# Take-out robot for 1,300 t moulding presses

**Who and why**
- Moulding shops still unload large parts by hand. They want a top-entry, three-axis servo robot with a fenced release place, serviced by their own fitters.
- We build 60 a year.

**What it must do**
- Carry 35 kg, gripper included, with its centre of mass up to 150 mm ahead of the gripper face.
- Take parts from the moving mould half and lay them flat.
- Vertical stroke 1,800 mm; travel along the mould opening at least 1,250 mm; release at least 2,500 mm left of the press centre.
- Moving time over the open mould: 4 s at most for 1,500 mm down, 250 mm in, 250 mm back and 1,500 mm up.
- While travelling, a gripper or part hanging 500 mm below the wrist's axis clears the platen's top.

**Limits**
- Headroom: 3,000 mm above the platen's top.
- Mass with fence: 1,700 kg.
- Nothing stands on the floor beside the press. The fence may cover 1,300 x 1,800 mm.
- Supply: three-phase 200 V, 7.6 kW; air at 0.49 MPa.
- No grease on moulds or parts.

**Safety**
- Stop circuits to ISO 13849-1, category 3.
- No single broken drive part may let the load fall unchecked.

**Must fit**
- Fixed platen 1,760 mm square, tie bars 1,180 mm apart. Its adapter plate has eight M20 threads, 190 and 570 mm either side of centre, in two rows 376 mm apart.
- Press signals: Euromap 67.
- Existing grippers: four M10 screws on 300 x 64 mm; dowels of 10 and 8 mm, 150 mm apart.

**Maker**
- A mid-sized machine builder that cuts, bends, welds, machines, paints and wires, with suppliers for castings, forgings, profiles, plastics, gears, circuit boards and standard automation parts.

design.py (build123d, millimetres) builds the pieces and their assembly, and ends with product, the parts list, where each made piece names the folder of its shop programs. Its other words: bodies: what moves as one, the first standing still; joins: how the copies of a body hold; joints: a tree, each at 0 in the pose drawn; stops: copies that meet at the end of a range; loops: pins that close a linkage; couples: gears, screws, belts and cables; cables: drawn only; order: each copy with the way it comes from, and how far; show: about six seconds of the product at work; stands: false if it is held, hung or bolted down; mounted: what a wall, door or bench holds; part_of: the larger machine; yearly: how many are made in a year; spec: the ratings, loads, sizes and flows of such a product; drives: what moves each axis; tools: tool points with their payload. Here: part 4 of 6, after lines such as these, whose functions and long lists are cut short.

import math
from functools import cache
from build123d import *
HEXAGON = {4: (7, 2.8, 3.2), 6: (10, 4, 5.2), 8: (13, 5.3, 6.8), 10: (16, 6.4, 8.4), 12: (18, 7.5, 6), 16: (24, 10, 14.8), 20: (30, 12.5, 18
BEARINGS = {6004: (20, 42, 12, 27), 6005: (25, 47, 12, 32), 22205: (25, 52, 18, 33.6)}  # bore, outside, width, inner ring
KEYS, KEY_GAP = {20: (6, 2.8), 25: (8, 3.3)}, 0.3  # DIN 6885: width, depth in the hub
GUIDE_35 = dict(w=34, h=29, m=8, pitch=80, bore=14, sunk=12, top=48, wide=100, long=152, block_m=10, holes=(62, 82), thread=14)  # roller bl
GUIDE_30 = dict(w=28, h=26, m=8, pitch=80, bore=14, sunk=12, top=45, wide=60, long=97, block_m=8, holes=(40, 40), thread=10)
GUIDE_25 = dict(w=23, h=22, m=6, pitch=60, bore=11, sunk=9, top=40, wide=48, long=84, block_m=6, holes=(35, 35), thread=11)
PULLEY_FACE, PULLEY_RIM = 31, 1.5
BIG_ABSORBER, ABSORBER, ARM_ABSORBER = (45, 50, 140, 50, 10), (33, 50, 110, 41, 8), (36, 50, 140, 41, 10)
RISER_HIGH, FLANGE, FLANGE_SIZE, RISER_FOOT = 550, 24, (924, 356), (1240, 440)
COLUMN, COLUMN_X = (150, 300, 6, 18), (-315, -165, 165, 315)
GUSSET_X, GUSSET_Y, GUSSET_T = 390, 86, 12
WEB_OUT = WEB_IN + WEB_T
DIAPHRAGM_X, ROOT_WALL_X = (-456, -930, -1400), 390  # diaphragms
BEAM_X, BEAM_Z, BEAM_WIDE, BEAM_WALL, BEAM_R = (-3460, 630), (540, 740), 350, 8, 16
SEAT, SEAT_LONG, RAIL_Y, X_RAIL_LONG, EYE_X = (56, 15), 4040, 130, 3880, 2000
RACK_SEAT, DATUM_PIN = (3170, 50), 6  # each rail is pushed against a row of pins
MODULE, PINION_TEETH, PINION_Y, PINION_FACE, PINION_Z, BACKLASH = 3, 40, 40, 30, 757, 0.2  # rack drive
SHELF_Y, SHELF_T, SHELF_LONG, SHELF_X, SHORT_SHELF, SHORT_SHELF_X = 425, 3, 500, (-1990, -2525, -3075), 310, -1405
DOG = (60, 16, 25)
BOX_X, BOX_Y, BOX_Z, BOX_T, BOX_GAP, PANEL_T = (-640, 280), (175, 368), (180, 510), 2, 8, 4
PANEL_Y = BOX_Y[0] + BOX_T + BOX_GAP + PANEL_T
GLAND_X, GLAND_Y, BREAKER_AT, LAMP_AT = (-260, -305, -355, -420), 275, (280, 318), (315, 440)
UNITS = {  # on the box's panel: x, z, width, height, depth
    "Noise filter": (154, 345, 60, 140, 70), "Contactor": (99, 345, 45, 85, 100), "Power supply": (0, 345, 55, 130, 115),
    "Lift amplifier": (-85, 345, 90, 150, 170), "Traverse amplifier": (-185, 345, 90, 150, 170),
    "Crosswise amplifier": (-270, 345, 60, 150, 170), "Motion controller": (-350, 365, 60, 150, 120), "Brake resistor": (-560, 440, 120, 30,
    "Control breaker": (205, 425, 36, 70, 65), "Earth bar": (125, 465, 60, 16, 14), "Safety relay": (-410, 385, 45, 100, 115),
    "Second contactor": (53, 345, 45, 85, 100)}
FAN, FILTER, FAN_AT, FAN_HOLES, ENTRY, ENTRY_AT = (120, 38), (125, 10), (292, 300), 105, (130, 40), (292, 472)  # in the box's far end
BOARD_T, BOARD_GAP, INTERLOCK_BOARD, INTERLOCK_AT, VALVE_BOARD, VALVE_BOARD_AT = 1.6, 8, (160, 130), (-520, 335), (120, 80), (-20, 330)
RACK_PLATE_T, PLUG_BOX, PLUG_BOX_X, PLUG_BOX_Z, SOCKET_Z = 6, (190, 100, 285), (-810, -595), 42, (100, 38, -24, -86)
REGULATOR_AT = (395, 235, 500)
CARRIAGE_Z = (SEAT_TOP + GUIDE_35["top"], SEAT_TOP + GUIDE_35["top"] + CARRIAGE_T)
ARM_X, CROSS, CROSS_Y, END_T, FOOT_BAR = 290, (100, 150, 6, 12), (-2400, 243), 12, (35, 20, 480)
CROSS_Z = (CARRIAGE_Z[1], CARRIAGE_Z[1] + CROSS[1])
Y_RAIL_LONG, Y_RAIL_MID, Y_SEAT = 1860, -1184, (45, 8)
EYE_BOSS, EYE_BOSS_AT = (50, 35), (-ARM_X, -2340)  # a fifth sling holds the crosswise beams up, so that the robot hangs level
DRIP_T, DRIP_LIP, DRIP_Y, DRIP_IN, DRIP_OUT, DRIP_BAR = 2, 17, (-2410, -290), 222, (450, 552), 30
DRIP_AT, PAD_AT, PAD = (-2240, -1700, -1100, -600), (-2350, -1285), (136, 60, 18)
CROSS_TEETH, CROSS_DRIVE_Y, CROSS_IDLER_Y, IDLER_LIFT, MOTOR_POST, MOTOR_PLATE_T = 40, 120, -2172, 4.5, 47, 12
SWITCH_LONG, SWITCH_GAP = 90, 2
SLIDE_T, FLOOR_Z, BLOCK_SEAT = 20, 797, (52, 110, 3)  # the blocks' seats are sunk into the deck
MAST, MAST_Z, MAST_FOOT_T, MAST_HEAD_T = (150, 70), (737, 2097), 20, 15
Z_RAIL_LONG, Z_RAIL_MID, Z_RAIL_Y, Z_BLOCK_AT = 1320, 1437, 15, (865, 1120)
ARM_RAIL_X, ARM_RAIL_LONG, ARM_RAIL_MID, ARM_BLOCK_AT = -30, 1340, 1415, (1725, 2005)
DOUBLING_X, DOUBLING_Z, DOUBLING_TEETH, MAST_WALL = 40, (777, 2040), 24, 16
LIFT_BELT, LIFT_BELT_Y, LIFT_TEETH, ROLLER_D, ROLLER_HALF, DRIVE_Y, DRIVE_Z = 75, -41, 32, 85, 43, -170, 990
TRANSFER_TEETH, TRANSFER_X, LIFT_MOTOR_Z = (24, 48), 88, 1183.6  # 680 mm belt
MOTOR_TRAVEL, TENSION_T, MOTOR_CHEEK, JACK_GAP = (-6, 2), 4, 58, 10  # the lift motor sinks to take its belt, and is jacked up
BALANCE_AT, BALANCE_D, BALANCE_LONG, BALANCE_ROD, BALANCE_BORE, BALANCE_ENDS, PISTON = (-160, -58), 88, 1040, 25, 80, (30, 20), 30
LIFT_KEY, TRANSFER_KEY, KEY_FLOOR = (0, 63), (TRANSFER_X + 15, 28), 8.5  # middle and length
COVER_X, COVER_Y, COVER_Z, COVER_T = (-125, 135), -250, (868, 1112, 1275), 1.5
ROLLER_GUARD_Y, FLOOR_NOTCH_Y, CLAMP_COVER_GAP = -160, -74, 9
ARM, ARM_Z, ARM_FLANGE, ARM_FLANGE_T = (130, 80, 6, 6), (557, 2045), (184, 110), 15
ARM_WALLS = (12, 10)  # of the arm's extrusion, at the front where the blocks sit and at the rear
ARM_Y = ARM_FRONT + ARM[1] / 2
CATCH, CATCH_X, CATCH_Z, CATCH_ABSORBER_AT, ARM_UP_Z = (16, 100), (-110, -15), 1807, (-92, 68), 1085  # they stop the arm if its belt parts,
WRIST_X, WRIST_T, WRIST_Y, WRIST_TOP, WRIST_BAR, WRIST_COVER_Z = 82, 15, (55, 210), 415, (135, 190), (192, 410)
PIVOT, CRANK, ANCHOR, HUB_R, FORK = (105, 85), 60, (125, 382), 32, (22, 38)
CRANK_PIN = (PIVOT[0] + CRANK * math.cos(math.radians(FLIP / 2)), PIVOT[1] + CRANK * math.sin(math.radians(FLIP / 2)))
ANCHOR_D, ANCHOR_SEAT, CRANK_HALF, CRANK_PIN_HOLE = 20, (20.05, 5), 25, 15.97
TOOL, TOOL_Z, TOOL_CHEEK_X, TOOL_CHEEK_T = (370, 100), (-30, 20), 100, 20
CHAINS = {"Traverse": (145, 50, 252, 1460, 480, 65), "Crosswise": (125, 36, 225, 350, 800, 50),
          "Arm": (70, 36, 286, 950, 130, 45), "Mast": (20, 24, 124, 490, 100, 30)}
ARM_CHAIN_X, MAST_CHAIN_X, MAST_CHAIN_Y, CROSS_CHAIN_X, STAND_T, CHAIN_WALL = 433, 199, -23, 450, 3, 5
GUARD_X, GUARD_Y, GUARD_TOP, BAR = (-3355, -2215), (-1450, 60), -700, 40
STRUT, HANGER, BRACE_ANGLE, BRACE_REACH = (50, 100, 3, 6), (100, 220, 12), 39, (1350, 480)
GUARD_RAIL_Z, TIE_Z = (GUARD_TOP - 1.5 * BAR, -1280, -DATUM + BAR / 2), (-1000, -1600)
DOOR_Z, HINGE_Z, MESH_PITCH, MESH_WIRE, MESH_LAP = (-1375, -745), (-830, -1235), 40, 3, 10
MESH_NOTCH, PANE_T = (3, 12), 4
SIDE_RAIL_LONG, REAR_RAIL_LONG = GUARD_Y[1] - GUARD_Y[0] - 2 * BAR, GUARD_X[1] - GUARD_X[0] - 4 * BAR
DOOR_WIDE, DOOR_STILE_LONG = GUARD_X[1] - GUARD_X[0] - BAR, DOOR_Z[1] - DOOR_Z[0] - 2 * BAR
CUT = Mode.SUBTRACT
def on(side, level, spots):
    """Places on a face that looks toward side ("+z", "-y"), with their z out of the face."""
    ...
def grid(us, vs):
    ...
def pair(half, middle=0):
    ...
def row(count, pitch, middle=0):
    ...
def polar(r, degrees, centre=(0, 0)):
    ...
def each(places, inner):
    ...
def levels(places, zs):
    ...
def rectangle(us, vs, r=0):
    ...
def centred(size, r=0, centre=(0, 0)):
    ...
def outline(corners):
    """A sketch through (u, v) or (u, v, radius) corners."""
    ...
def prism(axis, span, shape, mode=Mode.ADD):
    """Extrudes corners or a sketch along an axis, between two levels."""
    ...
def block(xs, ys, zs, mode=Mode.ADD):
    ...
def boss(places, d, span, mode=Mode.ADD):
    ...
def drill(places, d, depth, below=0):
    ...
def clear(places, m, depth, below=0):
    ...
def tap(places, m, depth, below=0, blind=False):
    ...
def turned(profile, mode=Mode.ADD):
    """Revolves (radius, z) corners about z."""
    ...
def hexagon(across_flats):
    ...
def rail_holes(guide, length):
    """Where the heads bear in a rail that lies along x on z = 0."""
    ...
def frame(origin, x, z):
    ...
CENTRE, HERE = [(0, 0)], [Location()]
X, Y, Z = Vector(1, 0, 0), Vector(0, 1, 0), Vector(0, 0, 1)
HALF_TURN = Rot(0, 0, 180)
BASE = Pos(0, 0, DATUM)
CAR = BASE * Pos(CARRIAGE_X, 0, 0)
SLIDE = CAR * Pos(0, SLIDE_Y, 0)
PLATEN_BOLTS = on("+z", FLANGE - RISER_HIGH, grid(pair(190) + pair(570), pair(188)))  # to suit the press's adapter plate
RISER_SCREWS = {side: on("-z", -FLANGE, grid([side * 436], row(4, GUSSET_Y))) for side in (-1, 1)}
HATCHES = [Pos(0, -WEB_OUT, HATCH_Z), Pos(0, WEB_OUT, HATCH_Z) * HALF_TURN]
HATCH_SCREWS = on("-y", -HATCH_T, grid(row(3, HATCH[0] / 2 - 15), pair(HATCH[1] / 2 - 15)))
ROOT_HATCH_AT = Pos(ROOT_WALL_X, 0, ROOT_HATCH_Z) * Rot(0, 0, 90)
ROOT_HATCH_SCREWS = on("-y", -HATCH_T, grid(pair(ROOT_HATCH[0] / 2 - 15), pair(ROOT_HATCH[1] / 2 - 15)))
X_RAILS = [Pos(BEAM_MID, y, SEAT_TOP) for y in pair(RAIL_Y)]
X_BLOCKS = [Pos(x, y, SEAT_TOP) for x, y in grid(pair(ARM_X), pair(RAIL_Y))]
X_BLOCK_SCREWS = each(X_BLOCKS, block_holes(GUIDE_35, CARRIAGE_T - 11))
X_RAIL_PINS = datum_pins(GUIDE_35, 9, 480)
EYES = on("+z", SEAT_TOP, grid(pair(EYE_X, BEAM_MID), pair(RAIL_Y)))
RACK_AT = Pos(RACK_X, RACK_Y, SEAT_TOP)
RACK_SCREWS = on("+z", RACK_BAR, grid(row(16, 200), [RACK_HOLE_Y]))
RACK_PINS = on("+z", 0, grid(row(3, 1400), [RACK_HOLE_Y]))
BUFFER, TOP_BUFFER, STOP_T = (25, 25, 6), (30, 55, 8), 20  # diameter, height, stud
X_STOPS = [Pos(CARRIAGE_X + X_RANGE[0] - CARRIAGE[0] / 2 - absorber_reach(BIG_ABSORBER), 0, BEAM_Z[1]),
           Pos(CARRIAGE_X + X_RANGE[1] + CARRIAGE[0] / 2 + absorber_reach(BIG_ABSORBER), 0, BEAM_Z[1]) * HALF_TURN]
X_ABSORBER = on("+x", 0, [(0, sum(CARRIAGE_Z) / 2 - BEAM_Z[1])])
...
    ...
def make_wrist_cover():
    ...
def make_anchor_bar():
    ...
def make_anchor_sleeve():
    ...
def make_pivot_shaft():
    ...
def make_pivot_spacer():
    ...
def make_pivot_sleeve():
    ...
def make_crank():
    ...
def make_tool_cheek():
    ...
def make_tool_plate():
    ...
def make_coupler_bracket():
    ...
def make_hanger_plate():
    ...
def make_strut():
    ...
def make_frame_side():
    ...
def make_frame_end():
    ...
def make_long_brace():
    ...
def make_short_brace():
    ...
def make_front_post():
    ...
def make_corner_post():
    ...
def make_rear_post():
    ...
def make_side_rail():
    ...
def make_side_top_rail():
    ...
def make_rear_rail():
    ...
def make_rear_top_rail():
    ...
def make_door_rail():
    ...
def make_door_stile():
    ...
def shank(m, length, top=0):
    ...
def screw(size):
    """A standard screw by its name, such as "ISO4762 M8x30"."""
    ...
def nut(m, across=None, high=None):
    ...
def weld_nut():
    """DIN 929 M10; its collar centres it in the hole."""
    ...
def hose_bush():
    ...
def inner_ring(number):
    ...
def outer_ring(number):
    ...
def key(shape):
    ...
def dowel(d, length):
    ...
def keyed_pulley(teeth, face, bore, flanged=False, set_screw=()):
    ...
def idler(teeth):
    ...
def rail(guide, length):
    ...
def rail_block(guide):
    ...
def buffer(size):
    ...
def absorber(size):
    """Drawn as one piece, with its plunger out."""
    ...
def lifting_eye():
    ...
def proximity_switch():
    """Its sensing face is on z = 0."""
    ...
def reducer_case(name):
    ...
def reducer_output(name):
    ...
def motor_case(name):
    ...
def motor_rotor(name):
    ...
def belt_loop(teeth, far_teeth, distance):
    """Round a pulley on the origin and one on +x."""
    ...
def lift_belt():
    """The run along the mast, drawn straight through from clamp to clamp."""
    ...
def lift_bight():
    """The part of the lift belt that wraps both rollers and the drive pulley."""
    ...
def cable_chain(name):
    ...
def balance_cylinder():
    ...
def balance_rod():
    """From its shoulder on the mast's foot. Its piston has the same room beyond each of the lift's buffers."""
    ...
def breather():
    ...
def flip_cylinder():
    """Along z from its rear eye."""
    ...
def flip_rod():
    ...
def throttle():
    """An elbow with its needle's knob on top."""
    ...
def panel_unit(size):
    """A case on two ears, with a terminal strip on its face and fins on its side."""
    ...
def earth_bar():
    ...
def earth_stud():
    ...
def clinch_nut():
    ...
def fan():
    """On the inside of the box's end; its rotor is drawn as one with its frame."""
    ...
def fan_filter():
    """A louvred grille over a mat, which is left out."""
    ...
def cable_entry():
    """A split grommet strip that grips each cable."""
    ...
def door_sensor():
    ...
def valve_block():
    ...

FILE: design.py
def breaker():
    with BuildPart() as p:
        prism("z", (-BOX_T - 6, -BOX_T), centred((130, 110), 4))
        prism("z", (-90, -BOX_T), centred((104, 100), 4))
        prism("z", (-28, 0), centred((96, 92), 3), CUT)
        block(pair(22), pair(30), (-28, -18))
        block(pair(12), (2, 16), (-18, -4))
        tap(BREAKER_SCREWS, 4, 6, BOX_T)
    return p.part


def gland():
    with BuildPart() as p:
        turned([(7, -10), (10, -10), (10, 0), (11, 0), (11, 26, 3), (7, 26)])
        prism("z", (0, 6), hexagon(24))
        boss(HERE, 14, (0, 6), CUT)
    return p.part


def lamp():
    with BuildPart() as p:
        turned([(0, -35), (11, -35), (11, 0), (14.5, 0), (14.5, 5), (12, 5), (12, 13, 5), (0, 13)])
    return p.part


def regulator():
    """Filter, regulator, gauge and shut-off valve on their bracket."""
    back, ear = WEB_OUT - REGULATOR_AT[1], REGULATOR_SCREWS[0].position.Z - REGULATOR_AT[2]
    with BuildPart() as p:
        prism("z", pair(26), centred((70, 70), 10))
        turned([(0, -175), (6, -175), (6, -155), (12, -155), (12, -145), (29, -145, 16), (29, -26), (26, 26), (20, 60), (20, 95, 5), (0, 95)])
        boss(on("+y", 35, CENTRE), 42, (0, 20))
        boss(on("+x", 35, CENTRE), 26, (0, 70))
        boss(on("-x", -35, CENTRE), 22, (0, 20))
        boss(on("+z", 0, [(80, 0)]), 30, (-45, 35))
        block(pair(20), (back, -35), pair(20))
        prism("y", (back, back + 3), rectangle(pair(53, -2), (ear - 12, 20), 5))
        clear(each([Pos(*REGULATOR_AT).inverse()], REGULATOR_SCREWS), 6, 3)
    return p.part


def plug_box():
    wide, deep, high = PLUG_BOX
    with BuildPart() as p:
        prism("y", (-deep, 0), centred((wide, high), 6))
        prism("y", (3 - deep, -3), centred((wide - 6, high - 6), 3), CUT)
        boss(PLUG_BOX_SCREWS, 16, (-RACK_PLATE_T - 14, -RACK_PLATE_T))
        tap(PLUG_BOX_SCREWS, 6, 14, RACK_PLATE_T)
        drill(on("+y", 0, grid([0], pair(45))), 50, 3)
        for z in SOCKET_Z:
            prism("y", (-deep - 28, -deep), centred((148, 43), 4, (0, z)))
            prism("y", (-deep - 28, -deep - 12), centred((104, 27), 2, (0, z)), CUT)
        tap(SOCKET_THREADS, 5, 14, 6)
    return p.part


def plug():
    with BuildPart() as p:
        prism("y", (-28, -12), centred((104, 27), 2))
        prism("z", pair(21.5), [(-60, -28), (-60, -100, 25), (60, -100, 8), (60, -28)])
        prism("y", (-34, -28), centred((148, 43), 4))
        boss(on("-y", -100, [(25, 0)]), 30, (0, 22))
        clear(PLUG_SCREWS, 5, 6)
    return p.part


def coupler():
    with BuildPart() as p:
        turned(shank(10, 22) + [(7, 0), (7, 12), (9, 12), (9, 34, 2), (6, 34), (6, 40), (0, 40)])
        prism("z", (0, 7), hexagon(17))
        boss(HERE, 4, (-22, 40), CUT)
    return p.part


def tool_socket():
    with BuildPart() as p:
        prism("z", (0, 2), centred((40, 88), 4))
        prism("z", (2, 38), centred((40, 60), 6))
        boss(HERE, 26, (38, 60))
        clear(SOCKET_EARS, 4, 2)
    return p.part


def tool_knob():
    with BuildPart() as p:
        turned(shank(8, 14) + [(9, 0), (9, 10), (18, 14), (18, 26, 4), (0, 26)])
    return p.part


def mesh(wide, high, tie=None):
    """Welded wire for an opening of this size, edged to fill the slots; its wires are drawn square and in one plane."""
    counts = [round(size / MESH_PITCH) for size in (wide, high)]
    steps = [size / count for size, count in zip((wide, high), counts)]
    cell = Wire.make_rect(steps[0] - MESH_WIRE, steps[1] - MESH_WIRE)
    cells = [Pos(spot) * cell for spot in grid(row(counts[0], steps[0]), row(counts[1], steps[1]))]
    opening, edge = Wire.make_rect(wide, high), Wire.make_rect(wide + 2 * MESH_LAP - 0.04, high + 2 * MESH_LAP - 0.04)
    wires = extrude(Pos(0, 0, -MESH_WIRE / 2) * Face(opening, cells), MESH_WIRE, Z)
    edging = extrude(Pos(0, 0, -4.08) * Face(edge, [opening]), 8.16, Z)
    if tie is not None:  # notched clear of the corner screws' tips
        edging -= [Pos(x, tie) * Box(2 * MESH_NOTCH[0], MESH_NOTCH[1], BAR) for x in pair(wide / 2 + MESH_LAP)]
    return wires + edging


def pane(wide, high):
    """A clear sheet for an opening of this size, edged like the mesh and drawn as one with its edging."""
    with BuildPart() as p:
        prism("z", pair(4.08), centred((wide + 2 * MESH_LAP - 0.04, high + 2 * MESH_LAP - 0.04)))
        for zs in ((-4.08, -PANE_T / 2), (PANE_T / 2, 4.08)):
            prism("z", zs, centred((wide, high)), CUT)
    return p.part


def post_leaf():
    with BuildPart() as p:
        block((-14, 14), (-5, 0), pair(32))
        for zs in ((-32, -16), (16, 32)):
            block((6, 14), (HINGE_PIN[1], 0), zs)
            boss([Pos(HINGE_PIN)], 14, zs)
        boss([Pos(HINGE_PIN)], 8, pair(32))
        block((6, 9), pair(3, HINGE_PIN[1] + 11), pair(16))  # the stop
        clear(POST_LEAF_SCREWS, 6, 5)
    return p.part


def door_leaf():
    with BuildPart() as p:
        block((BAR / 2 - 5, BAR / 2), (HINGE_PIN[1], -8), pair(15.9))
        boss([Pos(HINGE_PIN)], 14, pair(15.9))
        prism("z", pair(15.9), Pos(HINGE_PIN) * Rot(0, 0, DOOR_SWING) * outline(rectangle((-8, -5), (0, 12))))
        boss([Pos(HINGE_PIN)], 8.1, pair(16), CUT)
        clear(DOOR_LEAF_SCREWS, 6, 5)
    return p.part


def door_catch():
    with BuildPart() as p:
        turned(shank(6, 26) + [(10, 0), (10, 2), (3.9, 2), (3.9, 9, 3), (0, 9)])
    return p.part


# ================================================================ assembly
def placed(origin, places):
    return each([origin], places)


def at(origin, places, piece):
    return [place * piece for place in placed(origin, places)]


def switch_tips(places, sensed):
    return [Pos(p.position.X, p.position.Y, sensed + SWITCH_GAP) for p in places]

GEAR_MOTOR_AT = {"Traverse": CAR * DRIVE_AT["Traverse"], "Crosswise": CAR * DRIVE_AT["Crosswise"], "Lift": SLIDE * DRIVE_AT["Lift"]}
PINION_AT, CROSS_PULLEY, SMALL_PULLEY = CAR * Pos(0, PINION_Y, PINION_Z), CAR * CROSS_PULLEY_AT, SLIDE * SMALL_PULLEY_AT
LIFT_SHAFT, PIVOT_SHAFT, FLIP_CYLINDER = SLIDE * LIFT_SHAFT_AT, SLIDE * PIVOT_AT, SLIDE * FLIP_CYLINDER_AT
AXLES = [CAR * CROSS_IDLER_AT] + placed(SLIDE, DOUBLING_AT)
IDLERS = levels(AXLES, [IDLER_LIFT])
ROLLER_PINS = placed(SLIDE, ROLLERS)
SMALL_BEARINGS = levels(IDLERS, (0, PULLEY_FACE - BEARINGS[6004][2])) + levels(ROLLER_PINS, (-ROLLER_HALF, ROLLER_HALF - BEARINGS[6004][2]))
LIFT_BEARINGS = levels([LIFT_SHAFT], (-CHEEK_OUT, CHEEK_OUT - BEARINGS[22205][2]))
PIVOT_BEARINGS = levels([PIVOT_SHAFT], (-WRIST_OUT, WRIST_OUT - BEARINGS[6005][2]))
NEAR_END, FAR_END, TOOL_OUT = on("-z", -CHEEK_OUT, CENTRE), on("+z", TRANSFER_X + PULLEY_FACE, CENTRE), TOOL_CHEEK_X + TOOL_CHEEK_T
END_WASHERS = (placed(PINION_AT, on("-z", 0, CENTRE)) + placed(LIFT_SHAFT, NEAR_END + FAR_END) + placed(SMALL_PULLEY, on("+z", PULLEY_FACE, CENTRE))
               + each(ROLLER_PINS, NEAR_END) + placed(PIVOT_SHAFT, on("-z", -TOOL_OUT, CENTRE) + on("+z", TOOL_OUT, CENTRE)))
BELT_CLAMPS = [SLIDE * CLAMPS[name] for name in ("crosswise", "arm", "slide")]
SWITCH_NUTS = placed(CAR, X_SWITCHES) + placed(SLIDE, Y_SWITCH + ARM_SWITCH + each(ARM_SWITCH, on("-z", -STAND_T, CENTRE)))
SWITCHES = (placed(CAR, switch_tips(X_SWITCHES, BEAM_Z[1] + DOG[2])) + placed(SLIDE, switch_tips(Y_SWITCH, CROSS_Z[1] + DOG[2]))
            + placed(SLIDE, on("-x", -ARM[0] / 2 - DOG[2] - SWITCH_GAP, [(ARM_Y, ARM_UP_Z)])))
DOGS = placed(BASE, X_DOGS) + placed(CAR, Y_DOGS) + [SLIDE * ARM_DOG_AT]
X_ABSORBERS, Y_ABSORBERS = placed(BASE, each(X_STOPS, X_ABSORBER)), placed(CAR, each(Y_STOPS, Y_ABSORBER))
ABSORBER_NUTS = HERE + on("-z", -STOP_T, CENTRE)
ARM_ABSORBER_NUTS = each(placed(SLIDE, on("+z", MAST_Z[0], [CATCH_ABSORBER_AT])), ABSORBER_NUTS)
LIFTING_EYES = placed(BASE, EYES) + [CAR * Pos(*EYE_BOSS_AT, CROSS_Z[1] + EYE_BOSS[1]) * Rot(0, 0, 90)]
LAMP_ON = on("+x", BOX_X[1], [LAMP_AT])
GUSSETS = [turn * Pos(GUSSET_X, y, 0) for turn in (Location(), HALF_TURN) for y in pair(GUSSET_Y)]
FRAME_Z, ALONG_Y = GUARD_TOP - BAR / 2, Rot(0, 0, 90)
BRACES = [frame((x, GUARD_Y[1] - STRUT[1] - reach, GUARD_TOP), (0, *polar(1, BRACE_ANGLE)), (0, *polar(1, BRACE_ANGLE + 90))) for x, reach in zip(SIDES_X, BRACE_REACH)]
BAYS = [((top + bottom) / 2, top - bottom - BAR) for top, bottom in zip(GUARD_RAIL_Z, GUARD_RAIL_Z[1:])]  # middle and height of the openings
GUIDE_RAILS = {"traverse": placed(BASE, X_RAILS), "crosswise": placed(CAR, Y_RAILS), "lift": placed(SLIDE, Z_RAILS)}


def side_rails(zs):
    return [Pos(x, GUARD_MID[1], z) * ALONG_Y for x, z in grid(SIDES_X, zs)]


def rear_rails(zs):
    return [Pos(GUARD_MID[0], ENDS_Y[1], z) for z in zs]


SCREWS = {  # standard size, and where the heads bear; all that move, or hold what moves, go in with medium thread-locker
    "Platen bolt": ("ISO4762 M20x60", placed(BASE, PLATEN_BOLTS)),
    "Riser screw": ("ISO4762 M16x45", placed(BASE, RISER_SCREWS[-1])),
    "Riser bolt": ("ISO4762 M16x70", placed(BASE, RISER_SCREWS[1])),
    "Hatch screw": ("ISO7380 M6x10", placed(BASE, each(HATCHES, HATCH_SCREWS) + placed(ROOT_HATCH_AT, ROOT_HATCH_SCREWS))),
    "Traverse rail screw": ("ISO4762 M8x30", each(GUIDE_RAILS["traverse"], rail_holes(GUIDE_35, X_RAIL_LONG))),
    "Rack screw": ("ISO4762 M8x40", placed(BASE * RACK_AT, RACK_SCREWS)),
    "Dog screw": ("ISO4762 M5x25", each(DOGS, DOG_SCREWS)),
    "Beam cap screw": ("ISO7380 M5x12", placed(BASE, each(CAP_ENDS, CORNER_SCREWS["beam"] + PALE_SCREWS["beam"]))),
    "Shelf screw": ("ISO4762 M6x12", placed(BASE, SHELF_SCREWS)),
    "Chain screw": ("ISO7380 M5x8", [CHAIN_ON[name] * p for name, grip in zip(CHAINS, (SHELF_T, DRIP_T, STAND_T, STAND_T)) for p in chain_screws(name, grip)]),
    "Box screw": ("ISO4762 M8x30", placed(BASE, BOX_SCREWS)),
    "Unit screw": ("ISO4762 M4x8", placed(BASE, UNIT_SCREWS)),
    "Breaker screw": ("ISO7380 M4x8", placed(BASE * BREAKER_ON, BREAKER_SCREWS)),
    "Lid screw": ("ISO7380 M4x8", placed(BASE, BOX_LID_SCREWS)),
    "Fan screw": ("ISO4762 M4x55", placed(BASE, FAN_SCREWS)),
    "Board screw": ("ISO4762 M3x16", placed(BASE, INTERLOCK_SCREWS) + placed(CAR, VALVE_BOARD_SCREWS)),
    "Plug rack screw": ("ISO4762 M8x16", placed(BASE, RACK_PLATE_SCREWS)),
    "Plug box screw": ("ISO4762 M6x16", placed(BASE, each(PLUG_BOXES, PLUG_BOX_SCREWS))),
    "Plug screw": ("ISO4762 M5x16", placed(BASE, each(PLUGS, PLUG_SCREWS))),
    "Regulator screw": ("ISO4762 M6x12", placed(BASE, REGULATOR_SCREWS)),
    "Carriage screw": ("ISO4762 M10x30", placed(CAR, X_BLOCK_SCREWS)),
    "Drive plate screw": ("ISO4762 M10x30", placed(CAR, DRIVE_PLATE_SCREWS)),
    "Traverse drive screw": ("ISO4762 M10x25", placed(GEAR_MOTOR_AT["Traverse"], REDUCER_SCREWS["Traverse"])),
    "End screw": ("ISO4762 M8x20", levels(END_WASHERS, [WASHER_T])),
    "Foot screw": ("ISO4762 M12x45", placed(CAR, each(FOOT_BARS, FOOT_SCREWS))),
    "Tie screw": ("ISO4762 M10x25", placed(CAR, each(END_PLATES[:2], TIE_SCREWS))),
    "Tip cap screw": ("ISO7380 M5x12", placed(CAR * TIP_END, CORNER_SCREWS["tip"] + PALE_SCREWS["tip"])),
    "Crosswise rail screw": ("ISO4762 M6x25", each(GUIDE_RAILS["crosswise"], rail_holes(GUIDE_25, Y_RAIL_LONG))),
    "Drip plate screw": ("ISO7380 M6x40", placed(CAR, drip_screws(pair(ARM_X), DRIP_AT))),
    "Pad screw": ("ISO4762 M6x50", placed(CAR, drip_screws(pair(ARM_X), PAD_AT, PAD_GRIP))),
    "Motor plate screw": ("ISO4762 M8x25", placed(CAR, MOTOR_POST_SCREWS)),
    "Jack screw": ("ISO4017 M8x40", placed(CAR * JACK_LUG_AT, each(JACK_HOLE, on("-z", 6 - 40, CENTRE)))),
    "Crosswise drive screw": ("ISO4762 M6x20", placed(GEAR_MOTOR_AT["Crosswise"], REDUCER_SCREWS["Crosswise"])),
    "Pulley set screw": ("ISO4026 M6x12", placed(CROSS_PULLEY, PULLEY_SET_SCREW)),
    "Axle screw": ("ISO10642 M10x55", each(AXLES[:1], AXLE_SCREW)),
    "Mast axle screw": ("ISO10642 M10x80", each(AXLES[1:], AXLE_SCREW)),
    "Tension screw": ("ISO4762 M8x45", placed(SLIDE, TAKE_UP_SCREW)),
    "Hood post screw": ("ISO4762 M8x45", placed(CAR, POST_SCREWS)),
    "Hood screw": ("ISO7380 M8x16", placed(CAR, HOOD_SCREWS)),
    "Hood end screw": ("ISO7380 M4x10", placed(CAR, each(BEZELS, BEZEL_SCREWS))),
    "Hood panel screw": ("ISO7380 M4x10", placed(CAR, each(BEZELS, HOOD_PANEL_SCREWS))),
    "Apron screw": ("ISO4762 M5x10", placed(CAR, APRON_SCREWS)),
    "Tray screw": ("ISO4762 M8x25", placed(CAR, TRAY_SCREWS)),
    "Valve cover screw": ("ISO4762 M5x10", placed(CAR, VALVE_COVER_SCREWS)),
    "Air unit screw": ("ISO4762 M4x10", placed(CAR, AIR_UNIT_SCREWS)),
    "Deck screw": ("ISO4762 M6x25", placed(SLIDE, Y_BLOCK_SCREWS)),
    "Side screw": ("ISO4762 M6x30", placed(SLIDE, Z_BLOCK_SCREWS[-1] + Z_BLOCK_SCREWS[1])),
    "Crosswise clamp screw": ("ISO4762 M8x35", placed(BELT_CLAMPS[0], clamp_screws(SLIDE_T))),
    "Anchor clamp screw": ("ISO4762 M8x35", placed(BELT_CLAMPS[2], SLIDE_CLAMP_SCREWS)),
    "Clamp pad screw": ("ISO4026 M6x12", each(BELT_CLAMPS, levels(PAD_SCREW_TIPS, [12]))),
    "Lift drive screw": ("ISO7380 M10x40", placed(GEAR_MOTOR_AT["Lift"], REDUCER_SCREWS["Lift"])),
    "Motor jack screw": ("ISO4017 M6x25", placed(SLIDE, levels(MOTOR_JACKS, [25 - TENSION_T - JACK_GAP]))),
    "Roller guard screw": ("ISO7380 M5x12", placed(SLIDE, ROLLER_GUARD_SCREWS)),
    "Drive cover screw": ("ISO7380 M5x10", placed(SLIDE, COVER_SCREWS)),
    "Balance screw": ("ISO4762 M8x35", placed(SLIDE * BALANCE_ON, BALANCE_SCREWS)),
    "Stand screw": ("ISO4762 M6x16", placed(SLIDE, each(STANDS, STAND_SCREWS) + SWITCH_BRACKET_SCREWS)),
    "Lift rail screw": ("ISO4762 M6x25", each(GUIDE_RAILS["lift"], rail_holes(GUIDE_25, Z_RAIL_LONG))),
    "Arm rail screw": ("ISO4762 M8x30", placed(SLIDE * ARM_RAIL, rail_holes(GUIDE_30, ARM_RAIL_LONG))),
    "Mast foot screw": ("ISO4762 M8x35", placed(SLIDE, MAST_FOOT_SCREWS)),
    "Mast head screw": ("ISO4762 M8x30", placed(SLIDE, MAST_HEAD_SCREWS)),
    "Mast cap screw": ("ISO7380 M5x12", placed(SLIDE, MAST_CAP_SCREWS)),
    "Lift clamp screw": ("ISO4762 M8x35", placed(SLIDE, each(LIFT_CLAMPS, LIFT_CLAMP_SCREWS))),
    "Belt seat screw": ("ISO4762 M5x20", placed(SLIDE, each(LIFT_CLAMPS, BELT_SEAT_SCREWS))),
    "Lift jack screw": ("ISO4762 M6x35", placed(SLIDE, LIFT_JACKS)),
    "Clamp cover screw": ("ISO7380 M3x16", placed(SLIDE * LIFT_CLAMPS[0], CLAMP_COVER_SCREWS)),
    "Arm screw": ("ISO4762 M8x20", placed(SLIDE, ARM_BLOCK_SCREWS)),
    "Arm clamp screw": ("ISO4762 M8x25", placed(BELT_CLAMPS[1], clamp_screws(ARM_WALLS[0]))),
    "Catch screw": ("ISO4762 M8x20", placed(SLIDE, CATCH_SCREWS)),
    "Chain arm screw": ("ISO7380 M6x10", placed(SLIDE, CHAIN_ARM_SCREWS)),
    "Flange screw": ("ISO4762 M8x30", placed(SLIDE, FLANGE_SCREWS)),
    "Wrist screw": ("ISO4762 M6x25", placed(SLIDE, WRIST_SCREWS[-1] + WRIST_SCREWS[1])),
    "Anchor screw": ("ISO4762 M8x25", placed(SLIDE, ANCHOR_SCREWS[-1] + ANCHOR_SCREWS[1])),
    "Wrist cover screw": ("ISO7380 M4x10", placed(SLIDE, each(WRIST_COVERS, WRIST_COVER_SCREWS))),
    "Flip stop": ("ISO4017 M10x30", placed(SLIDE, FLIP_STOP)),
    "Tool plate screw": ("ISO4762 M8x40", placed(SLIDE, TOOL_SCREWS)),
    "Coupler screw": ("ISO4762 M6x12", placed(SLIDE, COUPLER_SCREWS)),
    "Socket screw": ("ISO4762 M4x10", placed(SLIDE * SOCKET_ON, SOCKET_EARS)),
    "Hanger bolt": ("ISO4017 M8x20", placed(BASE, each(STRUT_AT, HANGER_BOLTS))),
    "Guard bolt": ("ISO4762 M8x30", placed(BASE, HANG_BOLTS)),
    "Post screw": ("ISO4762 M8x50", placed(BASE, each(FRONT_POSTS + CORNER_POSTS + REAR_POSTS, POST_JOINTS))),
    "Corner screw": ("ISO4762 M8x60", placed(BASE, CORNER_TIES)),
    "Door screw": ("ISO4762 M8x50", placed(BASE, each(DOOR_RAILS, DOOR_JOINTS))),
    "Post hinge screw": ("ISO4762 M6x30", placed(BASE, each(HINGES, POST_LEAF_SCREWS))),
    "Door hinge screw": ("ISO4762 M6x30", placed(BASE, each(HINGES, DOOR_LEAF_SCREWS))),
    "Door switch screw": ("ISO4762 M6x40", placed(BASE, levels(DOOR_SENSORS, [DOOR_SENSOR[2]]))),
}
DOWELS = {  # diameter, length, how deep they are pressed in, and where
    "Traverse rail pin": (DATUM_PIN, 16, 12, each(GUIDE_RAILS["traverse"], X_RAIL_PINS)),
    "Rack pin": (8, 32, 14, placed(BASE * RACK_AT, RACK_PINS)),
    "Foot pin": (12, 40, 24, placed(CAR, each(FOOT_BARS, FOOT_PIN))),
    "Crosswise rail pin": (DATUM_PIN, 12, Y_SEAT[1], each(GUIDE_RAILS["crosswise"], Y_RAIL_PINS)),
    "Flange pin": (8, 24, 14, placed(SLIDE, FLANGE_PINS)),
    "Wrist pin": (6, 16, 9, placed(SLIDE, WRIST_PINS[-1] + WRIST_PINS[1])),
}


def screws(name):
    size, places = SCREWS[name]
    return [place * screw(size) for place in places]


def dowels(name):
    d, length, sunk, places = DOWELS[name]
    return [place * dowel(d, length) for place in levels(places, [-sunk])]


if __name__ == "__main__":
    assembly = Compound(children=[
        BASE * make_riser_foot(),  # Riser foot-1
        *at(BASE, [Pos(x, 0, 0) for x in COLUMN_X], make_riser_column()),  # Riser column
        *at(BASE, GUSSETS, make_riser_gusset()),  # Riser gusset
        BASE * make_riser_head(),  # Riser head-1
        BASE * make_support_foot(),  # Support foot-1
        BASE * make_front_web(),  # Front web-1
        BASE * make_rear_web(),  # Rear web-1
        BASE * make_support_floor(),  # Support floor-1
        *at(BASE, [Pos(x, 0, BEAM_Z[0]) for x in DIAPHRAGM_X], make_diaphragm()),  # Diaphragm
        BASE * make_root_wall(),  # Root wall-1
        BASE * make_traverse_beam(),  # Traverse beam-1
        *at(BASE, X_RAILS, make_rail_seat()),  # Rail seat
        BASE * RACK_AT * make_rack_seat(),  # Rack seat-1
        *at(BASE, X_STOPS, make_traverse_stop()),  # Traverse stop
        *at(BASE, on("+z", FLANGE, [(p.position.X, p.position.Y) for p in RISER_SCREWS[1]]), nut(16)),  # Riser nut
        *at(BASE, HATCHES, make_hatch()),  # Hatch
        BASE * ROOT_HATCH_AT * make_root_hatch(),  # Root hatch-1
        *at(BASE, X_RAILS, rail(GUIDE_35, X_RAIL_LONG)),  # Traverse rail
        BASE * RACK_AT * make_rack(),  # Rack-1
        *at(Location(), X_ABSORBERS, absorber(BIG_ABSORBER)),  # Big absorber
        *at(Location(), each(X_ABSORBERS, ABSORBER_NUTS), nut(BIG_ABSORBER[0], *BIG_ABSORBER[3:])),  # Big absorber nut
        *at(SLIDE, CATCH_ABSORBER, absorber(ARM_ABSORBER)),  # Arm absorber
        *at(Location(), ARM_ABSORBER_NUTS, nut(ARM_ABSORBER[0], *ARM_ABSORBER[3:])),  # Arm absorber nut
        *at(Location(), DOGS, make_dog()),  # Dog
        *at(Location(), LIFTING_EYES, lifting_eye()),  # Lifting eye
        *at(BASE, CAP_ENDS, make_left_beam_corner()),  # Left beam corner
        *at(BASE, CAP_ENDS, make_right_beam_corner()),  # Right beam corner
        *at(BASE, CAP_ENDS, make_beam_cap()),  # Beam cap
        *at(BASE, SHELVES, make_chain_shelf()),  # Chain shelf
        BASE * SHORT_SHELF_AT * make_short_shelf(),  # Short shelf-1
        CHAIN_ON["Traverse"] * cable_chain("Traverse"),  # Traverse chain-1

        BASE * make_box_shell(),  # Box shell-1
        BASE * make_box_switch_end(),  # Box switch end-1
        BASE * make_box_cable_end(),  # Box cable end-1
        *at(BASE, levels(BOX_SCREWS, (WEB_OUT - PANEL_Y, -PANEL_T - BOX_GAP)), make_box_spacer()),  # Box spacer
        BASE * make_box_panel(),  # Box panel-1
        BASE * make_box_lid(),  # Box lid-1
        BASE * UNIT_AT["Noise filter"] * panel_unit(UNITS["Noise filter"]),  # Noise filter-1
        *at(BASE, [UNIT_AT["Contactor"], UNIT_AT["Second contactor"]], panel_unit(UNITS["Contactor"])),  # Contactor
        BASE * UNIT_AT["Safety relay"] * panel_unit(UNITS["Safety relay"]),  # Safety relay-1
        BASE * UNIT_AT["Power supply"] * panel_unit(UNITS["Power supply"]),  # Power supply-1
        BASE * UNIT_AT["Lift amplifier"] * panel_unit(UNITS["Lift amplifier"]),  # Lift amplifier-1
        BASE * UNIT_AT["Traverse amplifier"] * panel_unit(UNITS["Traverse amplifier"]),  # Traverse amplifier-1
        BASE * UNIT_AT["Crosswise amplifier"] * panel_unit(UNITS["Crosswise amplifier"]),  # Crosswise amplifier-1
        BASE * UNIT_AT["Motion controller"] * panel_unit(UNITS["Motion controller"]),  # Motion controller-1
        BASE * UNIT_AT["Brake resistor"] * panel_unit(UNITS["Brake resistor"]),  # Brake resistor-1
        BASE * UNIT_AT["Control breaker"] * panel_unit(UNITS["Control breaker"]),  # Control breaker-1
        BASE * UNIT_AT["Earth bar"] * earth_bar(),  # Earth bar-1
        *at(BASE, each(EARTH_STUDS, on("-z", 0, CENTRE)), earth_stud()),  # Earth stud
        *at(BASE, levels(EARTH_STUDS, STUD_FLANGE[1:]), nut(6)),  # Earth nut
        *at(BASE, LID_NUTS, clinch_nut()),  # Lid nut

        BASE * fan(),  # Fan-1
        BASE * fan_filter(),  # Fan filter-1
        *at(BASE, each(FAN_SCREWS, on("-z", -FILTER[1] - BOX_T - FAN[1], CENTRE)), nut(4)),  # Fan nut
        BASE * cable_entry(),  # Cable entry-1
        BASE * INTERLOCK_BOARD_AT * make_interlock_board(),  # Interlock board-1
        *at(Location(), levels(SCREWS["Board screw"][1], [-BOARD_T - BOARD_GAP]), sleeve(6, 3.2, BOARD_GAP)),  # Board spacer
        BASE * BREAKER_ON * breaker(),  # Breaker-1
        *at(BASE, LAMP_ON, lamp()),  # Lamp
        *at(BASE, levels(LAMP_ON, [-BOX_T - 6]), nut(22, 27, 6)),  # Lamp nut
        *at(BASE, GLANDS, gland()),  # Gland
        *at(BASE, levels(GLANDS, [-BOX_T - 6]), nut(20, 24, 6)),  # Gland nut
        BASE * make_plug_rack(),  # Plug rack-1
        *at(BASE, PLUG_BOXES, plug_box()),  # Plug box
        *at(BASE, PLUGS, plug()),  # Plug
        BASE * Pos(*REGULATOR_AT) * regulator(),  # Regulator-1

        *at(CAR, X_BLOCKS, rail_block(GUIDE_35)),  # Traverse block
        CAR * make_carriage(),  # Carriage-1
        CAR * make_drive_plate(),  # Drive plate-1
        GEAR_MOTOR_AT["Traverse"] * motor_case("Traverse"),  # Traverse motor-1
        GEAR_MOTOR_AT["Traverse"] * motor_rotor("Traverse"),  # Traverse rotor-1
        GEAR_MOTOR_AT["Traverse"] * reducer_case("Traverse"),  # Traverse reducer-1
        GEAR_MOTOR_AT["Traverse"] * reducer_output("Traverse"),  # Traverse output-1
        PINION_AT * make_pinion(),  # Pinion-1
        *at(Location(), END_WASHERS, make_end_washer()),  # End washer
        *at(Location(), SWITCHES, proximity_switch()),  # Proximity switch
        *at(Location(), SWITCH_NUTS, nut(12)),  # Switch nut
        CAR * make_left_cross_beam(),  # Left cross beam-1
        CAR * make_right_cross_beam(),  # Right cross beam-1
        *at(CAR, FOOT_BARS, make_foot_bar()),  # Foot bar
        *at(CAR, END_PLATES, make_end_plate()),  # End plate
        *at(CAR, Y_STOPS, make_crosswise_stop()),  # Crosswise stop
        *at(Location(), Y_ABSORBERS, absorber(ABSORBER)),  # Absorber
        *at(Location(), each(Y_ABSORBERS, ABSORBER_NUTS), nut(ABSORBER[0], *ABSORBER[3:])),  # Absorber nut
        *at(CAR, Y_RAILS, make_crosswise_seat()),  # Crosswise seat
        CAR * Pos(*EYE_BOSS_AT, CROSS_Z[1]) * make_eye_boss(),  # Eye boss-1
        CAR * make_tip_tie(),  # Tip tie-1
        CAR * TIP_END * make_left_tip_corner(),  # Left tip corner-1
        CAR * TIP_END * make_right_tip_corner(),  # Right tip corner-1
        CAR * TIP_END * make_tip_cap(),  # Tip cap-1
        *at(CAR, Y_RAILS, rail(GUIDE_25, Y_RAIL_LONG)),  # Crosswise rail
        *at(CAR, DRIP_BARS, make_drip_bar()),  # Drip bar
        CAR * make_left_drip_plate(),  # Left drip plate-1
        CAR * make_right_drip_plate(),  # Right drip plate-1
        *at(CAR, [Pos(spot) for spot in grid(pair(ARM_X), PAD_AT)], make_pad()),  # Pad
        CHAIN_ON["Crosswise"] * cable_chain("Crosswise"),  # Crosswise chain-1
        *at(CAR, levels(MOTOR_POST_SCREWS, [-MOTOR_PLATE_T - MOTOR_POST]), make_motor_post()),  # Motor post
        CAR * make_motor_plate(),  # Motor plate-1
        CAR * JACK_LUG_AT * make_jack_lug(),  # Jack lug-1
        *at(CAR * JACK_LUG_AT, each(JACK_HOLE, on("-z", -STOP_T, CENTRE)), nut(8)),  # Jack nut
        *at(AXLES[0], on("-z", -CROSS[2], CENTRE), weld_nut()),  # Idler nut
        GEAR_MOTOR_AT["Crosswise"] * motor_case("Crosswise"),  # Crosswise motor-1
        GEAR_MOTOR_AT["Crosswise"] * motor_rotor("Crosswise"),  # Crosswise rotor-1
        GEAR_MOTOR_AT["Crosswise"] * reducer_case("Crosswise"),  # Crosswise reducer-1
        GEAR_MOTOR_AT["Crosswise"] * reducer_output("Crosswise"),  # Crosswise output-1
        CROSS_PULLEY * keyed_pulley(CROSS_TEETH, PULLEY_FACE, 20, True, PULLEY_SET_SCREW),  # Crosswise pulley-1
        IDLERS[0] * idler(CROSS_TEETH),  # Idler-1
        *at(Location(), IDLERS[1:], idler(DOUBLING_TEETH)),  # Mast idler
        AXLES[0] * make_idler_axle(),  # Idler axle-1
        *at(Location(), AXLES[1:], make_mast_axle()),  # Mast axle
        *at(Location(), AXLES, make_idler_spacer()),  # Idler spacer
        *at(Location(), levels(IDLERS, [BEARINGS[6004][2]]), make_idler_sleeve()),  # Idler sleeve
        *at(Location(), SMALL_BEARINGS, inner_ring(6004)),  # Idler inner ring
        *at(Location(), SMALL_BEARINGS, outer_ring(6004)),  # Idler outer ring
        IDLERS[0] * ALONG_Y * belt_loop(CROSS_TEETH, CROSS_TEETH, CROSS_DRIVE_Y - CROSS_IDLER_Y),  # Crosswise belt-1
        *at(CAR, on("+z", CARRIAGE_Z[1], POST_SPOTS), make_hood_post()),  # Hood post
        CAR * make_hood(),  # Hood-1
        *at(CAR, BEZELS, make_hood_end()),  # Hood end
        *at(CAR, BEZELS, make_hood_panel()),  # Hood panel
        CAR * make_apron(),  # Apron-1
        CAR * make_tray(),  # Tray-1
        CAR * make_valve_cover(),  # Valve cover-1
        CAR * AIR_UNIT_AT["Valve block"] * valve_block(),  # Valve block-1
        CAR * AIR_UNIT_AT["Vacuum ejector"] * panel_unit(AIR_UNITS["Vacuum ejector"]),  # Vacuum ejector-1
        CAR * AIR_UNIT_AT["Air manifold"] * panel_unit(AIR_UNITS["Air manifold"]),  # Air manifold-1
        CAR * VALVE_BOARD_ON * make_valve_board(),  # Valve board-1

        *at(SLIDE, Y_BLOCKS, rail_block(GUIDE_25)),  # Crosswise block
        SLIDE * make_slide_floor(),  # Slide floor-1
        SLIDE * make_slide_deck(),  # Slide deck-1
        SLIDE * make_left_slide_side(),  # Left slide side-1
        SLIDE * make_right_slide_side(),  # Right slide side-1
        SLIDE * make_left_cheek(),  # Left cheek-1
        SLIDE * make_right_cheek(),  # Right cheek-1
        *at(Location(), BELT_CLAMPS[:2], make_belt_clamp()),  # Belt clamp
        BELT_CLAMPS[2] * make_anchor_clamp(),  # Anchor clamp-1
        *at(Location(), BELT_CLAMPS, make_clamp_pad()),  # Clamp pad
        *at(SLIDE, Z_BLOCKS[-1] + Z_BLOCKS[1], rail_block(GUIDE_25)),  # Lift block
        *at(SLIDE, Z_BLOCKS[-1] + Z_BLOCKS[1], make_shim()),  # Shim
        GEAR_MOTOR_AT["Lift"] * motor_case("Lift"),  # Lift motor-1
        GEAR_MOTOR_AT["Lift"] * motor_rotor("Lift"),  # Lift rotor-1
        GEAR_MOTOR_AT["Lift"] * reducer_case("Lift"),  # Lift reducer-1
        GEAR_MOTOR_AT["Lift"] * reducer_output("Lift"),  # Lift output-1
        SMALL_PULLEY * keyed_pulley(TRANSFER_TEETH[0], PULLEY_FACE, 25, True),  # Small pulley-1
        SLIDE * make_tension_plate(),  # Tension plate-1
        *at(SLIDE, MOTOR_JACKS, nut(6)),  # Motor jack nut
        SLIDE * frame((TRANSFER_X, DRIVE_Y, DRIVE_Z), Z, X) * belt_loop(*TRANSFER_TEETH[::-1], LIFT_MOTOR_Z - DRIVE_Z),  # Transfer belt-1
        LIFT_SHAFT * make_lift_shaft(),  # Lift shaft-1
        LIFT_SHAFT * key(key_shape(*LIFT_KEY)),  # Lift key-1
        LIFT_SHAFT * key(centred((KEYS[25][0], TRANSFER_KEY[1]), 0, (0, TRANSFER_KEY[0]))),  # Transfer key-1
        LIFT_SHAFT * Pos(0, 0, -LIFT_PULLEY_FACE / 2) * keyed_pulley(LIFT_TEETH, LIFT_PULLEY_FACE, 25),  # Lift pulley-1
        LIFT_SHAFT * Pos(0, 0, TRANSFER_X) * keyed_pulley(TRANSFER_TEETH[1], PULLEY_FACE, 25),  # Large pulley-1
        *at(LIFT_SHAFT, on("-z", -LIFT_PULLEY_FACE / 2, CENTRE) + on("+z", LIFT_PULLEY_FACE / 2, CENTRE), make_lift_spacer()),  # Lift spacer
        LIFT_SHAFT * Pos(0, 0, CHEEK_OUT) * make_transfer_spacer(),  # Transfer spacer-1
        *at(Location(), LIFT_BEARINGS, inner_ring(22205)),  # Lift inner ring
        *at(Location(), LIFT_BEARINGS, outer_ring(22205)),  # Lift outer ring
        *at(SLIDE, ROLLERS, make_roller()),  # Roller
        *at(SLIDE, ROLLERS, make_roller_pin()),  # Roller pin
        *at(SLIDE, each(ROLLERS, on("-z", -ROLLER_HALF, CENTRE) + on("+z", ROLLER_HALF, CENTRE)), make_roller_spacer()),  # Roller spacer
        *at(SLIDE, levels(ROLLERS, [BEARINGS[6004][2] - ROLLER_HALF]), make_roller_sleeve()),  # Roller sleeve
        SLIDE * lift_bight(),  # Lift belt bight-1
        SLIDE * make_drive_cover(),  # Drive cover-1
        SLIDE * make_roller_guard(),  # Roller guard-1
        SLIDE * make_switch_bracket(),  # Switch bracket-1
        *at(SLIDE, LIFT_BUFFERS, buffer(BUFFER)),  # Buffer
        *at(SLIDE, TOP_BUFFER_AT, buffer(TOP_BUFFER)),  # Top buffer
        SLIDE * BALANCE_ON * balance_cylinder(),  # Balance cylinder-1
        SLIDE * BALANCE_ON * Pos(0, 0, BALANCE_LONG) * breather(),  # Breather-1
        *at(SLIDE, STANDS, make_chain_stand()),  # Chain stand
        CHAIN_ON["Arm"] * cable_chain("Arm"),  # Arm chain-1
        CHAIN_ON["Mast"] * cable_chain("Mast"),  # Mast chain-1

        SLIDE * make_mast(),  # Mast-1
        *at(SLIDE, AXLE_NUTS, make_axle_nut()),  # Axle nut
        SLIDE * make_mast_foot(),  # Mast foot-1
        SLIDE * make_mast_head(),  # Mast head-1
        SLIDE * make_mast_cap(),  # Mast cap-1
        *at(SLIDE, Z_RAILS, rail(GUIDE_25, Z_RAIL_LONG)),  # Lift rail
        SLIDE * ARM_RAIL * rail(GUIDE_30, ARM_RAIL_LONG),  # Arm rail-1
        *at(SLIDE, LIFT_CLAMPS, make_belt_seat()),  # Belt seat
        *at(SLIDE, LIFT_CLAMPS, make_lift_clamp()),  # Lift clamp
        SLIDE * LIFT_CLAMPS[0] * make_clamp_cover(),  # Clamp cover-1
        *at(SLIDE * LIFT_CLAMPS[0], levels(CLAMP_COVER_SCREWS, [-COVER_T - CLAMP_COVER_GAP]), sleeve(6, 3.2, CLAMP_COVER_GAP)),  # Cover spacer
        SLIDE * lift_belt(),  # Lift belt-1
        IDLERS[1] * Rot(0, 0, -90) * belt_loop(DOUBLING_TEETH, DOUBLING_TEETH, DOUBLING_Z[1] - DOUBLING_Z[0]),  # Doubling belt-1
        SLIDE * Pos(*BALANCE_AT, MAST_Z[0]) * balance_rod(),  # Balance rod-1
        *at(SLIDE, on("-z", MAST_Z[0] - MAST_FOOT_T, [BALANCE_AT]), nut(20)),  # Rod nut

        *at(SLIDE, ARM_BLOCKS, rail_block(GUIDE_30)),  # Arm block
        SLIDE * make_arm(),  # Arm-1
        SLIDE * make_catch_plate(),  # Catch plate-1
        SLIDE * make_chain_arm(),  # Chain arm-1
        SLIDE * Pos(0, ARM_Y, ARM_Z[0] - ARM_FLANGE_T) * make_arm_flange(),  # Arm flange-1
        SLIDE * Pos(0, ARM_Y, NECK_Z[1]) * make_neck_flange(),  # Neck flange-1
        SLIDE * make_neck(),  # Neck-1
        SLIDE * make_wrist_roof(),  # Wrist roof-1
        SLIDE * make_left_wrist_side(),  # Left wrist side-1
        SLIDE * make_right_wrist_side(),  # Right wrist side-1
        *at(SLIDE, [Pos(0, y, 0) for y in WRIST_BAR_Y], make_wrist_bar()),  # Wrist bar
        *at(SLIDE, WRIST_COVERS, make_wrist_cover()),  # Wrist cover
        *at(SLIDE, on("-z", WRIST_BAR[0], [(0, WRIST_BAR_Y[0])]), nut(10)),  # Stop nut
        SLIDE * frame((0, *ANCHOR), Y, X) * make_anchor_bar(),  # Anchor bar-1
        *at(SLIDE, on("+x", -WRIST_X, [ANCHOR]) + on("-x", WRIST_X, [ANCHOR]), make_anchor_sleeve()),  # Anchor sleeve
        FLIP_CYLINDER * flip_cylinder(),  # Flip cylinder-1
        FLIP_CYLINDER * flip_rod(),  # Flip rod-1
        SLIDE * make_crank(),  # Crank-1
        *at(SLIDE, on("+x", -CRANK_HALF, [CRANK_PIN]), dowel(16, 2 * CRANK_HALF)),  # Crank pin
        PIVOT_SHAFT * make_pivot_shaft(),  # Pivot shaft-1
        *at(Location(), PIVOT_BEARINGS, inner_ring(6005)),  # Pivot inner ring
        *at(Location(), PIVOT_BEARINGS, outer_ring(6005)),  # Pivot outer ring
        *at(PIVOT_SHAFT, on("-z", -WRIST_OUT, CENTRE) + on("+z", WRIST_OUT, CENTRE), make_pivot_spacer()),  # Pivot spacer
        *at(PIVOT_SHAFT, on("-z", -CRANK_HALF, CENTRE) + on("+z", CRANK_HALF, CENTRE), make_pivot_sleeve()),  # Pivot sleeve
        *at(SLIDE, [Pos(x, 0, 0) for x in pair(TOOL_CHEEK_X + TOOL_CHEEK_T / 2)], make_tool_cheek()),  # Tool cheek
        SLIDE * make_tool_plate(),  # Tool plate-1
        *at(SLIDE, TOOL_KNOBS, tool_knob()),  # Tool knob
        SLIDE * make_coupler_bracket(),  # Coupler bracket-1
        *at(SLIDE, COUPLERS + TOOL_COUPLERS, coupler()),  # Coupler
        *at(SLIDE, levels(COUPLERS, [-STAND_T - HEXAGON[10][2]]), nut(10)),  # Coupler nut
        *at(SLIDE, NECK_BUSHES + ARM_BUSH, hose_bush()),  # Hose bush
        *at(CAR, each(BEZELS, HOOD_NUTS), nut(4)),  # Hood nut
        SLIDE * SOCKET_ON * tool_socket(),  # Tool socket-1
        SLIDE * THROTTLE_AT * throttle(),  # Throttle-1

        *at(BASE, STRUT_AT, make_hanger_plate()),  # Hanger plate
        *at(BASE, STRUT_AT, make_strut()),  # Strut
        *at(BASE, side_rails([FRAME_Z]), make_frame_side()),  # Frame side
        *at(BASE, [Pos(GUARD_MID[0], y, FRAME_Z) for y in ENDS_Y], make_frame_end()),  # Frame end
        BASE * BRACES[0] * make_long_brace(),  # Long brace-1
        BASE * BRACES[1] * make_short_brace(),  # Short brace-1
        *at(BASE, FRONT_POSTS, make_front_post()),  # Front post
        *at(BASE, CORNER_POSTS, make_corner_post()),  # Corner post
        *at(BASE, REAR_POSTS, make_rear_post()),  # Rear post
        *at(BASE, side_rails(GUARD_RAIL_Z[:1]), make_side_top_rail()),  # Side top rail
        *at(BASE, side_rails(GUARD_RAIL_Z[1:]), make_side_rail()),  # Side rail
        *at(BASE, rear_rails(GUARD_RAIL_Z[:1]), make_rear_top_rail()),  # Rear top rail
        *at(BASE, rear_rails(GUARD_RAIL_Z[1:]), make_rear_rail()),  # Rear rail
        BASE * side_rails([BAYS[0][0]])[0] * Rot(90, 0, 0) * pane(SIDE_RAIL_LONG, BAYS[0][1]),  # Upper side pane-1
        BASE * side_rails([BAYS[1][0]])[0] * Rot(90, 0, 0) * pane(SIDE_RAIL_LONG, BAYS[1][1]),  # Lower side pane-1
        BASE * side_rails([BAYS[0][0]])[1] * Rot(90, 0, 0) * mesh(SIDE_RAIL_LONG, BAYS[0][1]),  # Upper side mesh-1
        BASE * side_rails([BAYS[1][0]])[1] * Rot(90, 0, 0) * mesh(SIDE_RAIL_LONG, BAYS[1][1]),  # Lower side mesh-1
        BASE * rear_rails([BAYS[0][0]])[0] * Rot(90, 0, 0) * mesh(REAR_RAIL_LONG, BAYS[0][1], TIE_Z[0] - BAYS[0][0]),  # Upper rear mesh-1
        BASE * rear_rails([BAYS[1][0]])[0] * Rot(90, 0, 0) * mesh(REAR_RAIL_LONG, BAYS[1][1], TIE_Z[1] - BAYS[1][0]),  # Lower rear mesh-1
        *at(BASE, DOOR_RAILS, make_door_rail()),  # Door rail
        *at(BASE * DOOR_AT, [Pos(x, 0, 0) for x in pair((DOOR_WIDE - BAR) / 2)], make_door_stile()),  # Door stile
        BASE * DOOR_AT * Rot(90, 0, 0) * mesh(DOOR_WIDE - 2 * BAR, DOOR_STILE_LONG),  # Door mesh-1
        *at(BASE, HINGES, post_leaf()),  # Post leaf
        *at(BASE, HINGES, door_leaf()),  # Door leaf
        *at(BASE, DOOR_CATCH, door_catch()),  # Door catch
        BASE * DOOR_SENSORS[0] * door_sensor(),  # Door switch-1
        BASE * DOOR_SENSORS[1] * door_sensor(),  # Door magnet-1

        *screws("Platen bolt"),  # Platen bolt
        *screws("Riser screw"),  # Riser screw
        *screws("Riser bolt"),  # Riser bolt
        *screws("Hatch screw"),  # Hatch screw
        *screws("Traverse rail screw"),  # Traverse rail screw
        *screws("Rack screw"),  # Rack screw
        *screws("Dog screw"),  # Dog screw
        *screws("Beam cap screw"),  # Beam cap screw
        *screws("Shelf screw"),  # Shelf screw
        *screws("Chain screw"),  # Chain screw
        *screws("Box screw"),  # Box screw
        *screws("Unit screw"),  # Unit screw
        *screws("Breaker screw"),  # Breaker screw
        *screws("Lid screw"),  # Lid screw
        *screws("Fan screw"),  # Fan screw
        *screws("Board screw"),  # Board screw
        *screws("Plug rack screw"),  # Plug rack screw
        *screws("Plug box screw"),  # Plug box screw
        *screws("Plug screw"),  # Plug screw
        *screws("Regulator screw"),  # Regulator screw
        *screws("Carriage screw"),  # Carriage screw
        *screws("Drive plate screw"),  # Drive plate screw
        *screws("Traverse drive screw"),  # Traverse drive screw
        *screws("End screw"),  # End screw
        *screws("Foot screw"),  # Foot screw
        *screws("Tie screw"),  # Tie screw
        *screws("Tip cap screw"),  # Tip cap screw
        *screws("Crosswise rail screw"),  # Crosswise rail screw
        *screws("Drip plate screw"),  # Drip plate screw
        *screws("Pad screw"),  # Pad screw
        *screws("Motor plate screw"),  # Motor plate screw
        *screws("Jack screw"),  # Jack screw
        *screws("Crosswise drive screw"),  # Crosswise drive screw
        *screws("Pulley set screw"),  # Pulley set screw
        *screws("Axle screw"),  # Axle screw
        *screws("Mast axle screw"),  # Mast axle screw
        *screws("Tension screw"),  # Tension screw
        *screws("Hood post screw"),  # Hood post screw
        *screws("Hood screw"),  # Hood screw
        *screws("Hood end screw"),  # Hood end screw
        *screws("Hood panel screw"),  # Hood panel screw
        *screws("Apron screw"),  # Apron screw
        *screws("Tray screw"),  # Tray screw
        *screws("Valve cover screw"),  # Valve cover screw
        *screws("Air unit screw"),  # Air unit screw
        *screws("Deck screw"),  # Deck screw
        *screws("Side screw"),  # Side screw
        *screws("Crosswise clamp screw"),  # Crosswise clamp screw
        *screws("Anchor clamp screw"),  # Anchor clamp screw
        *screws("Clamp pad screw"),  # Clamp pad screw
        *screws("Lift drive screw"),  # Lift drive screw
        *screws("Motor jack screw"),  # Motor jack screw
        *screws("Roller guard screw"),  # Roller guard screw
        *screws("Drive cover screw"),  # Drive cover screw
        *screws("Balance screw"),  # Balance screw
        *screws("Stand screw"),  # Stand screw
        *screws("Lift rail screw"),  # Lift rail screw
        *screws("Arm rail screw"),  # Arm rail screw
        *screws("Mast foot screw"),  # Mast foot screw
        *screws("Mast head screw"),  # Mast head screw
        *screws("Mast cap screw"),  # Mast cap screw
        *screws("Lift clamp screw"),  # Lift clamp screw
        *screws("Belt seat screw"),  # Belt seat screw
        *screws("Lift jack screw"),  # Lift jack screw
        *screws("Clamp cover screw"),  # Clamp cover screw
        *screws("Arm screw"),  # Arm screw
        *screws("Arm clamp screw"),  # Arm clamp screw
        *screws("Catch screw"),  # Catch screw
        *screws("Chain arm screw"),  # Chain arm screw
        *screws("Flange screw"),  # Flange screw
        *screws("Wrist screw"),  # Wrist screw
        *screws("Anchor screw"),  # Anchor screw
        *screws("Wrist cover screw"),  # Wrist cover screw
        *screws("Flip stop"),  # Flip stop
        *screws("Tool plate screw"),  # Tool plate screw
        *screws("Coupler screw"),  # Coupler screw
        *screws("Socket screw"),  # Socket screw
        *screws("Hanger bolt"),  # Hanger bolt
        *screws("Guard bolt"),  # Guard bolt
        *screws("Post screw"),  # Post screw
        *screws("Corner screw"),  # Corner screw
        *screws("Door screw"),  # Door screw
        *screws("Post hinge screw"),  # Post hinge screw
        *screws("Door hinge screw"),  # Door hinge screw
        *screws("Door switch screw"),  # Door switch screw
        *dowels("Traverse rail pin"),  # Traverse rail pin
        *dowels("Rack pin"),  # Rack pin
        *dowels("Foot pin"),  # Foot pin
        *dowels("Crosswise rail pin"),  # Crosswise rail pin
        *dowels("Flange pin"),  # Flange pin
        *dowels("Wrist pin"),  # Wrist pin
    ])
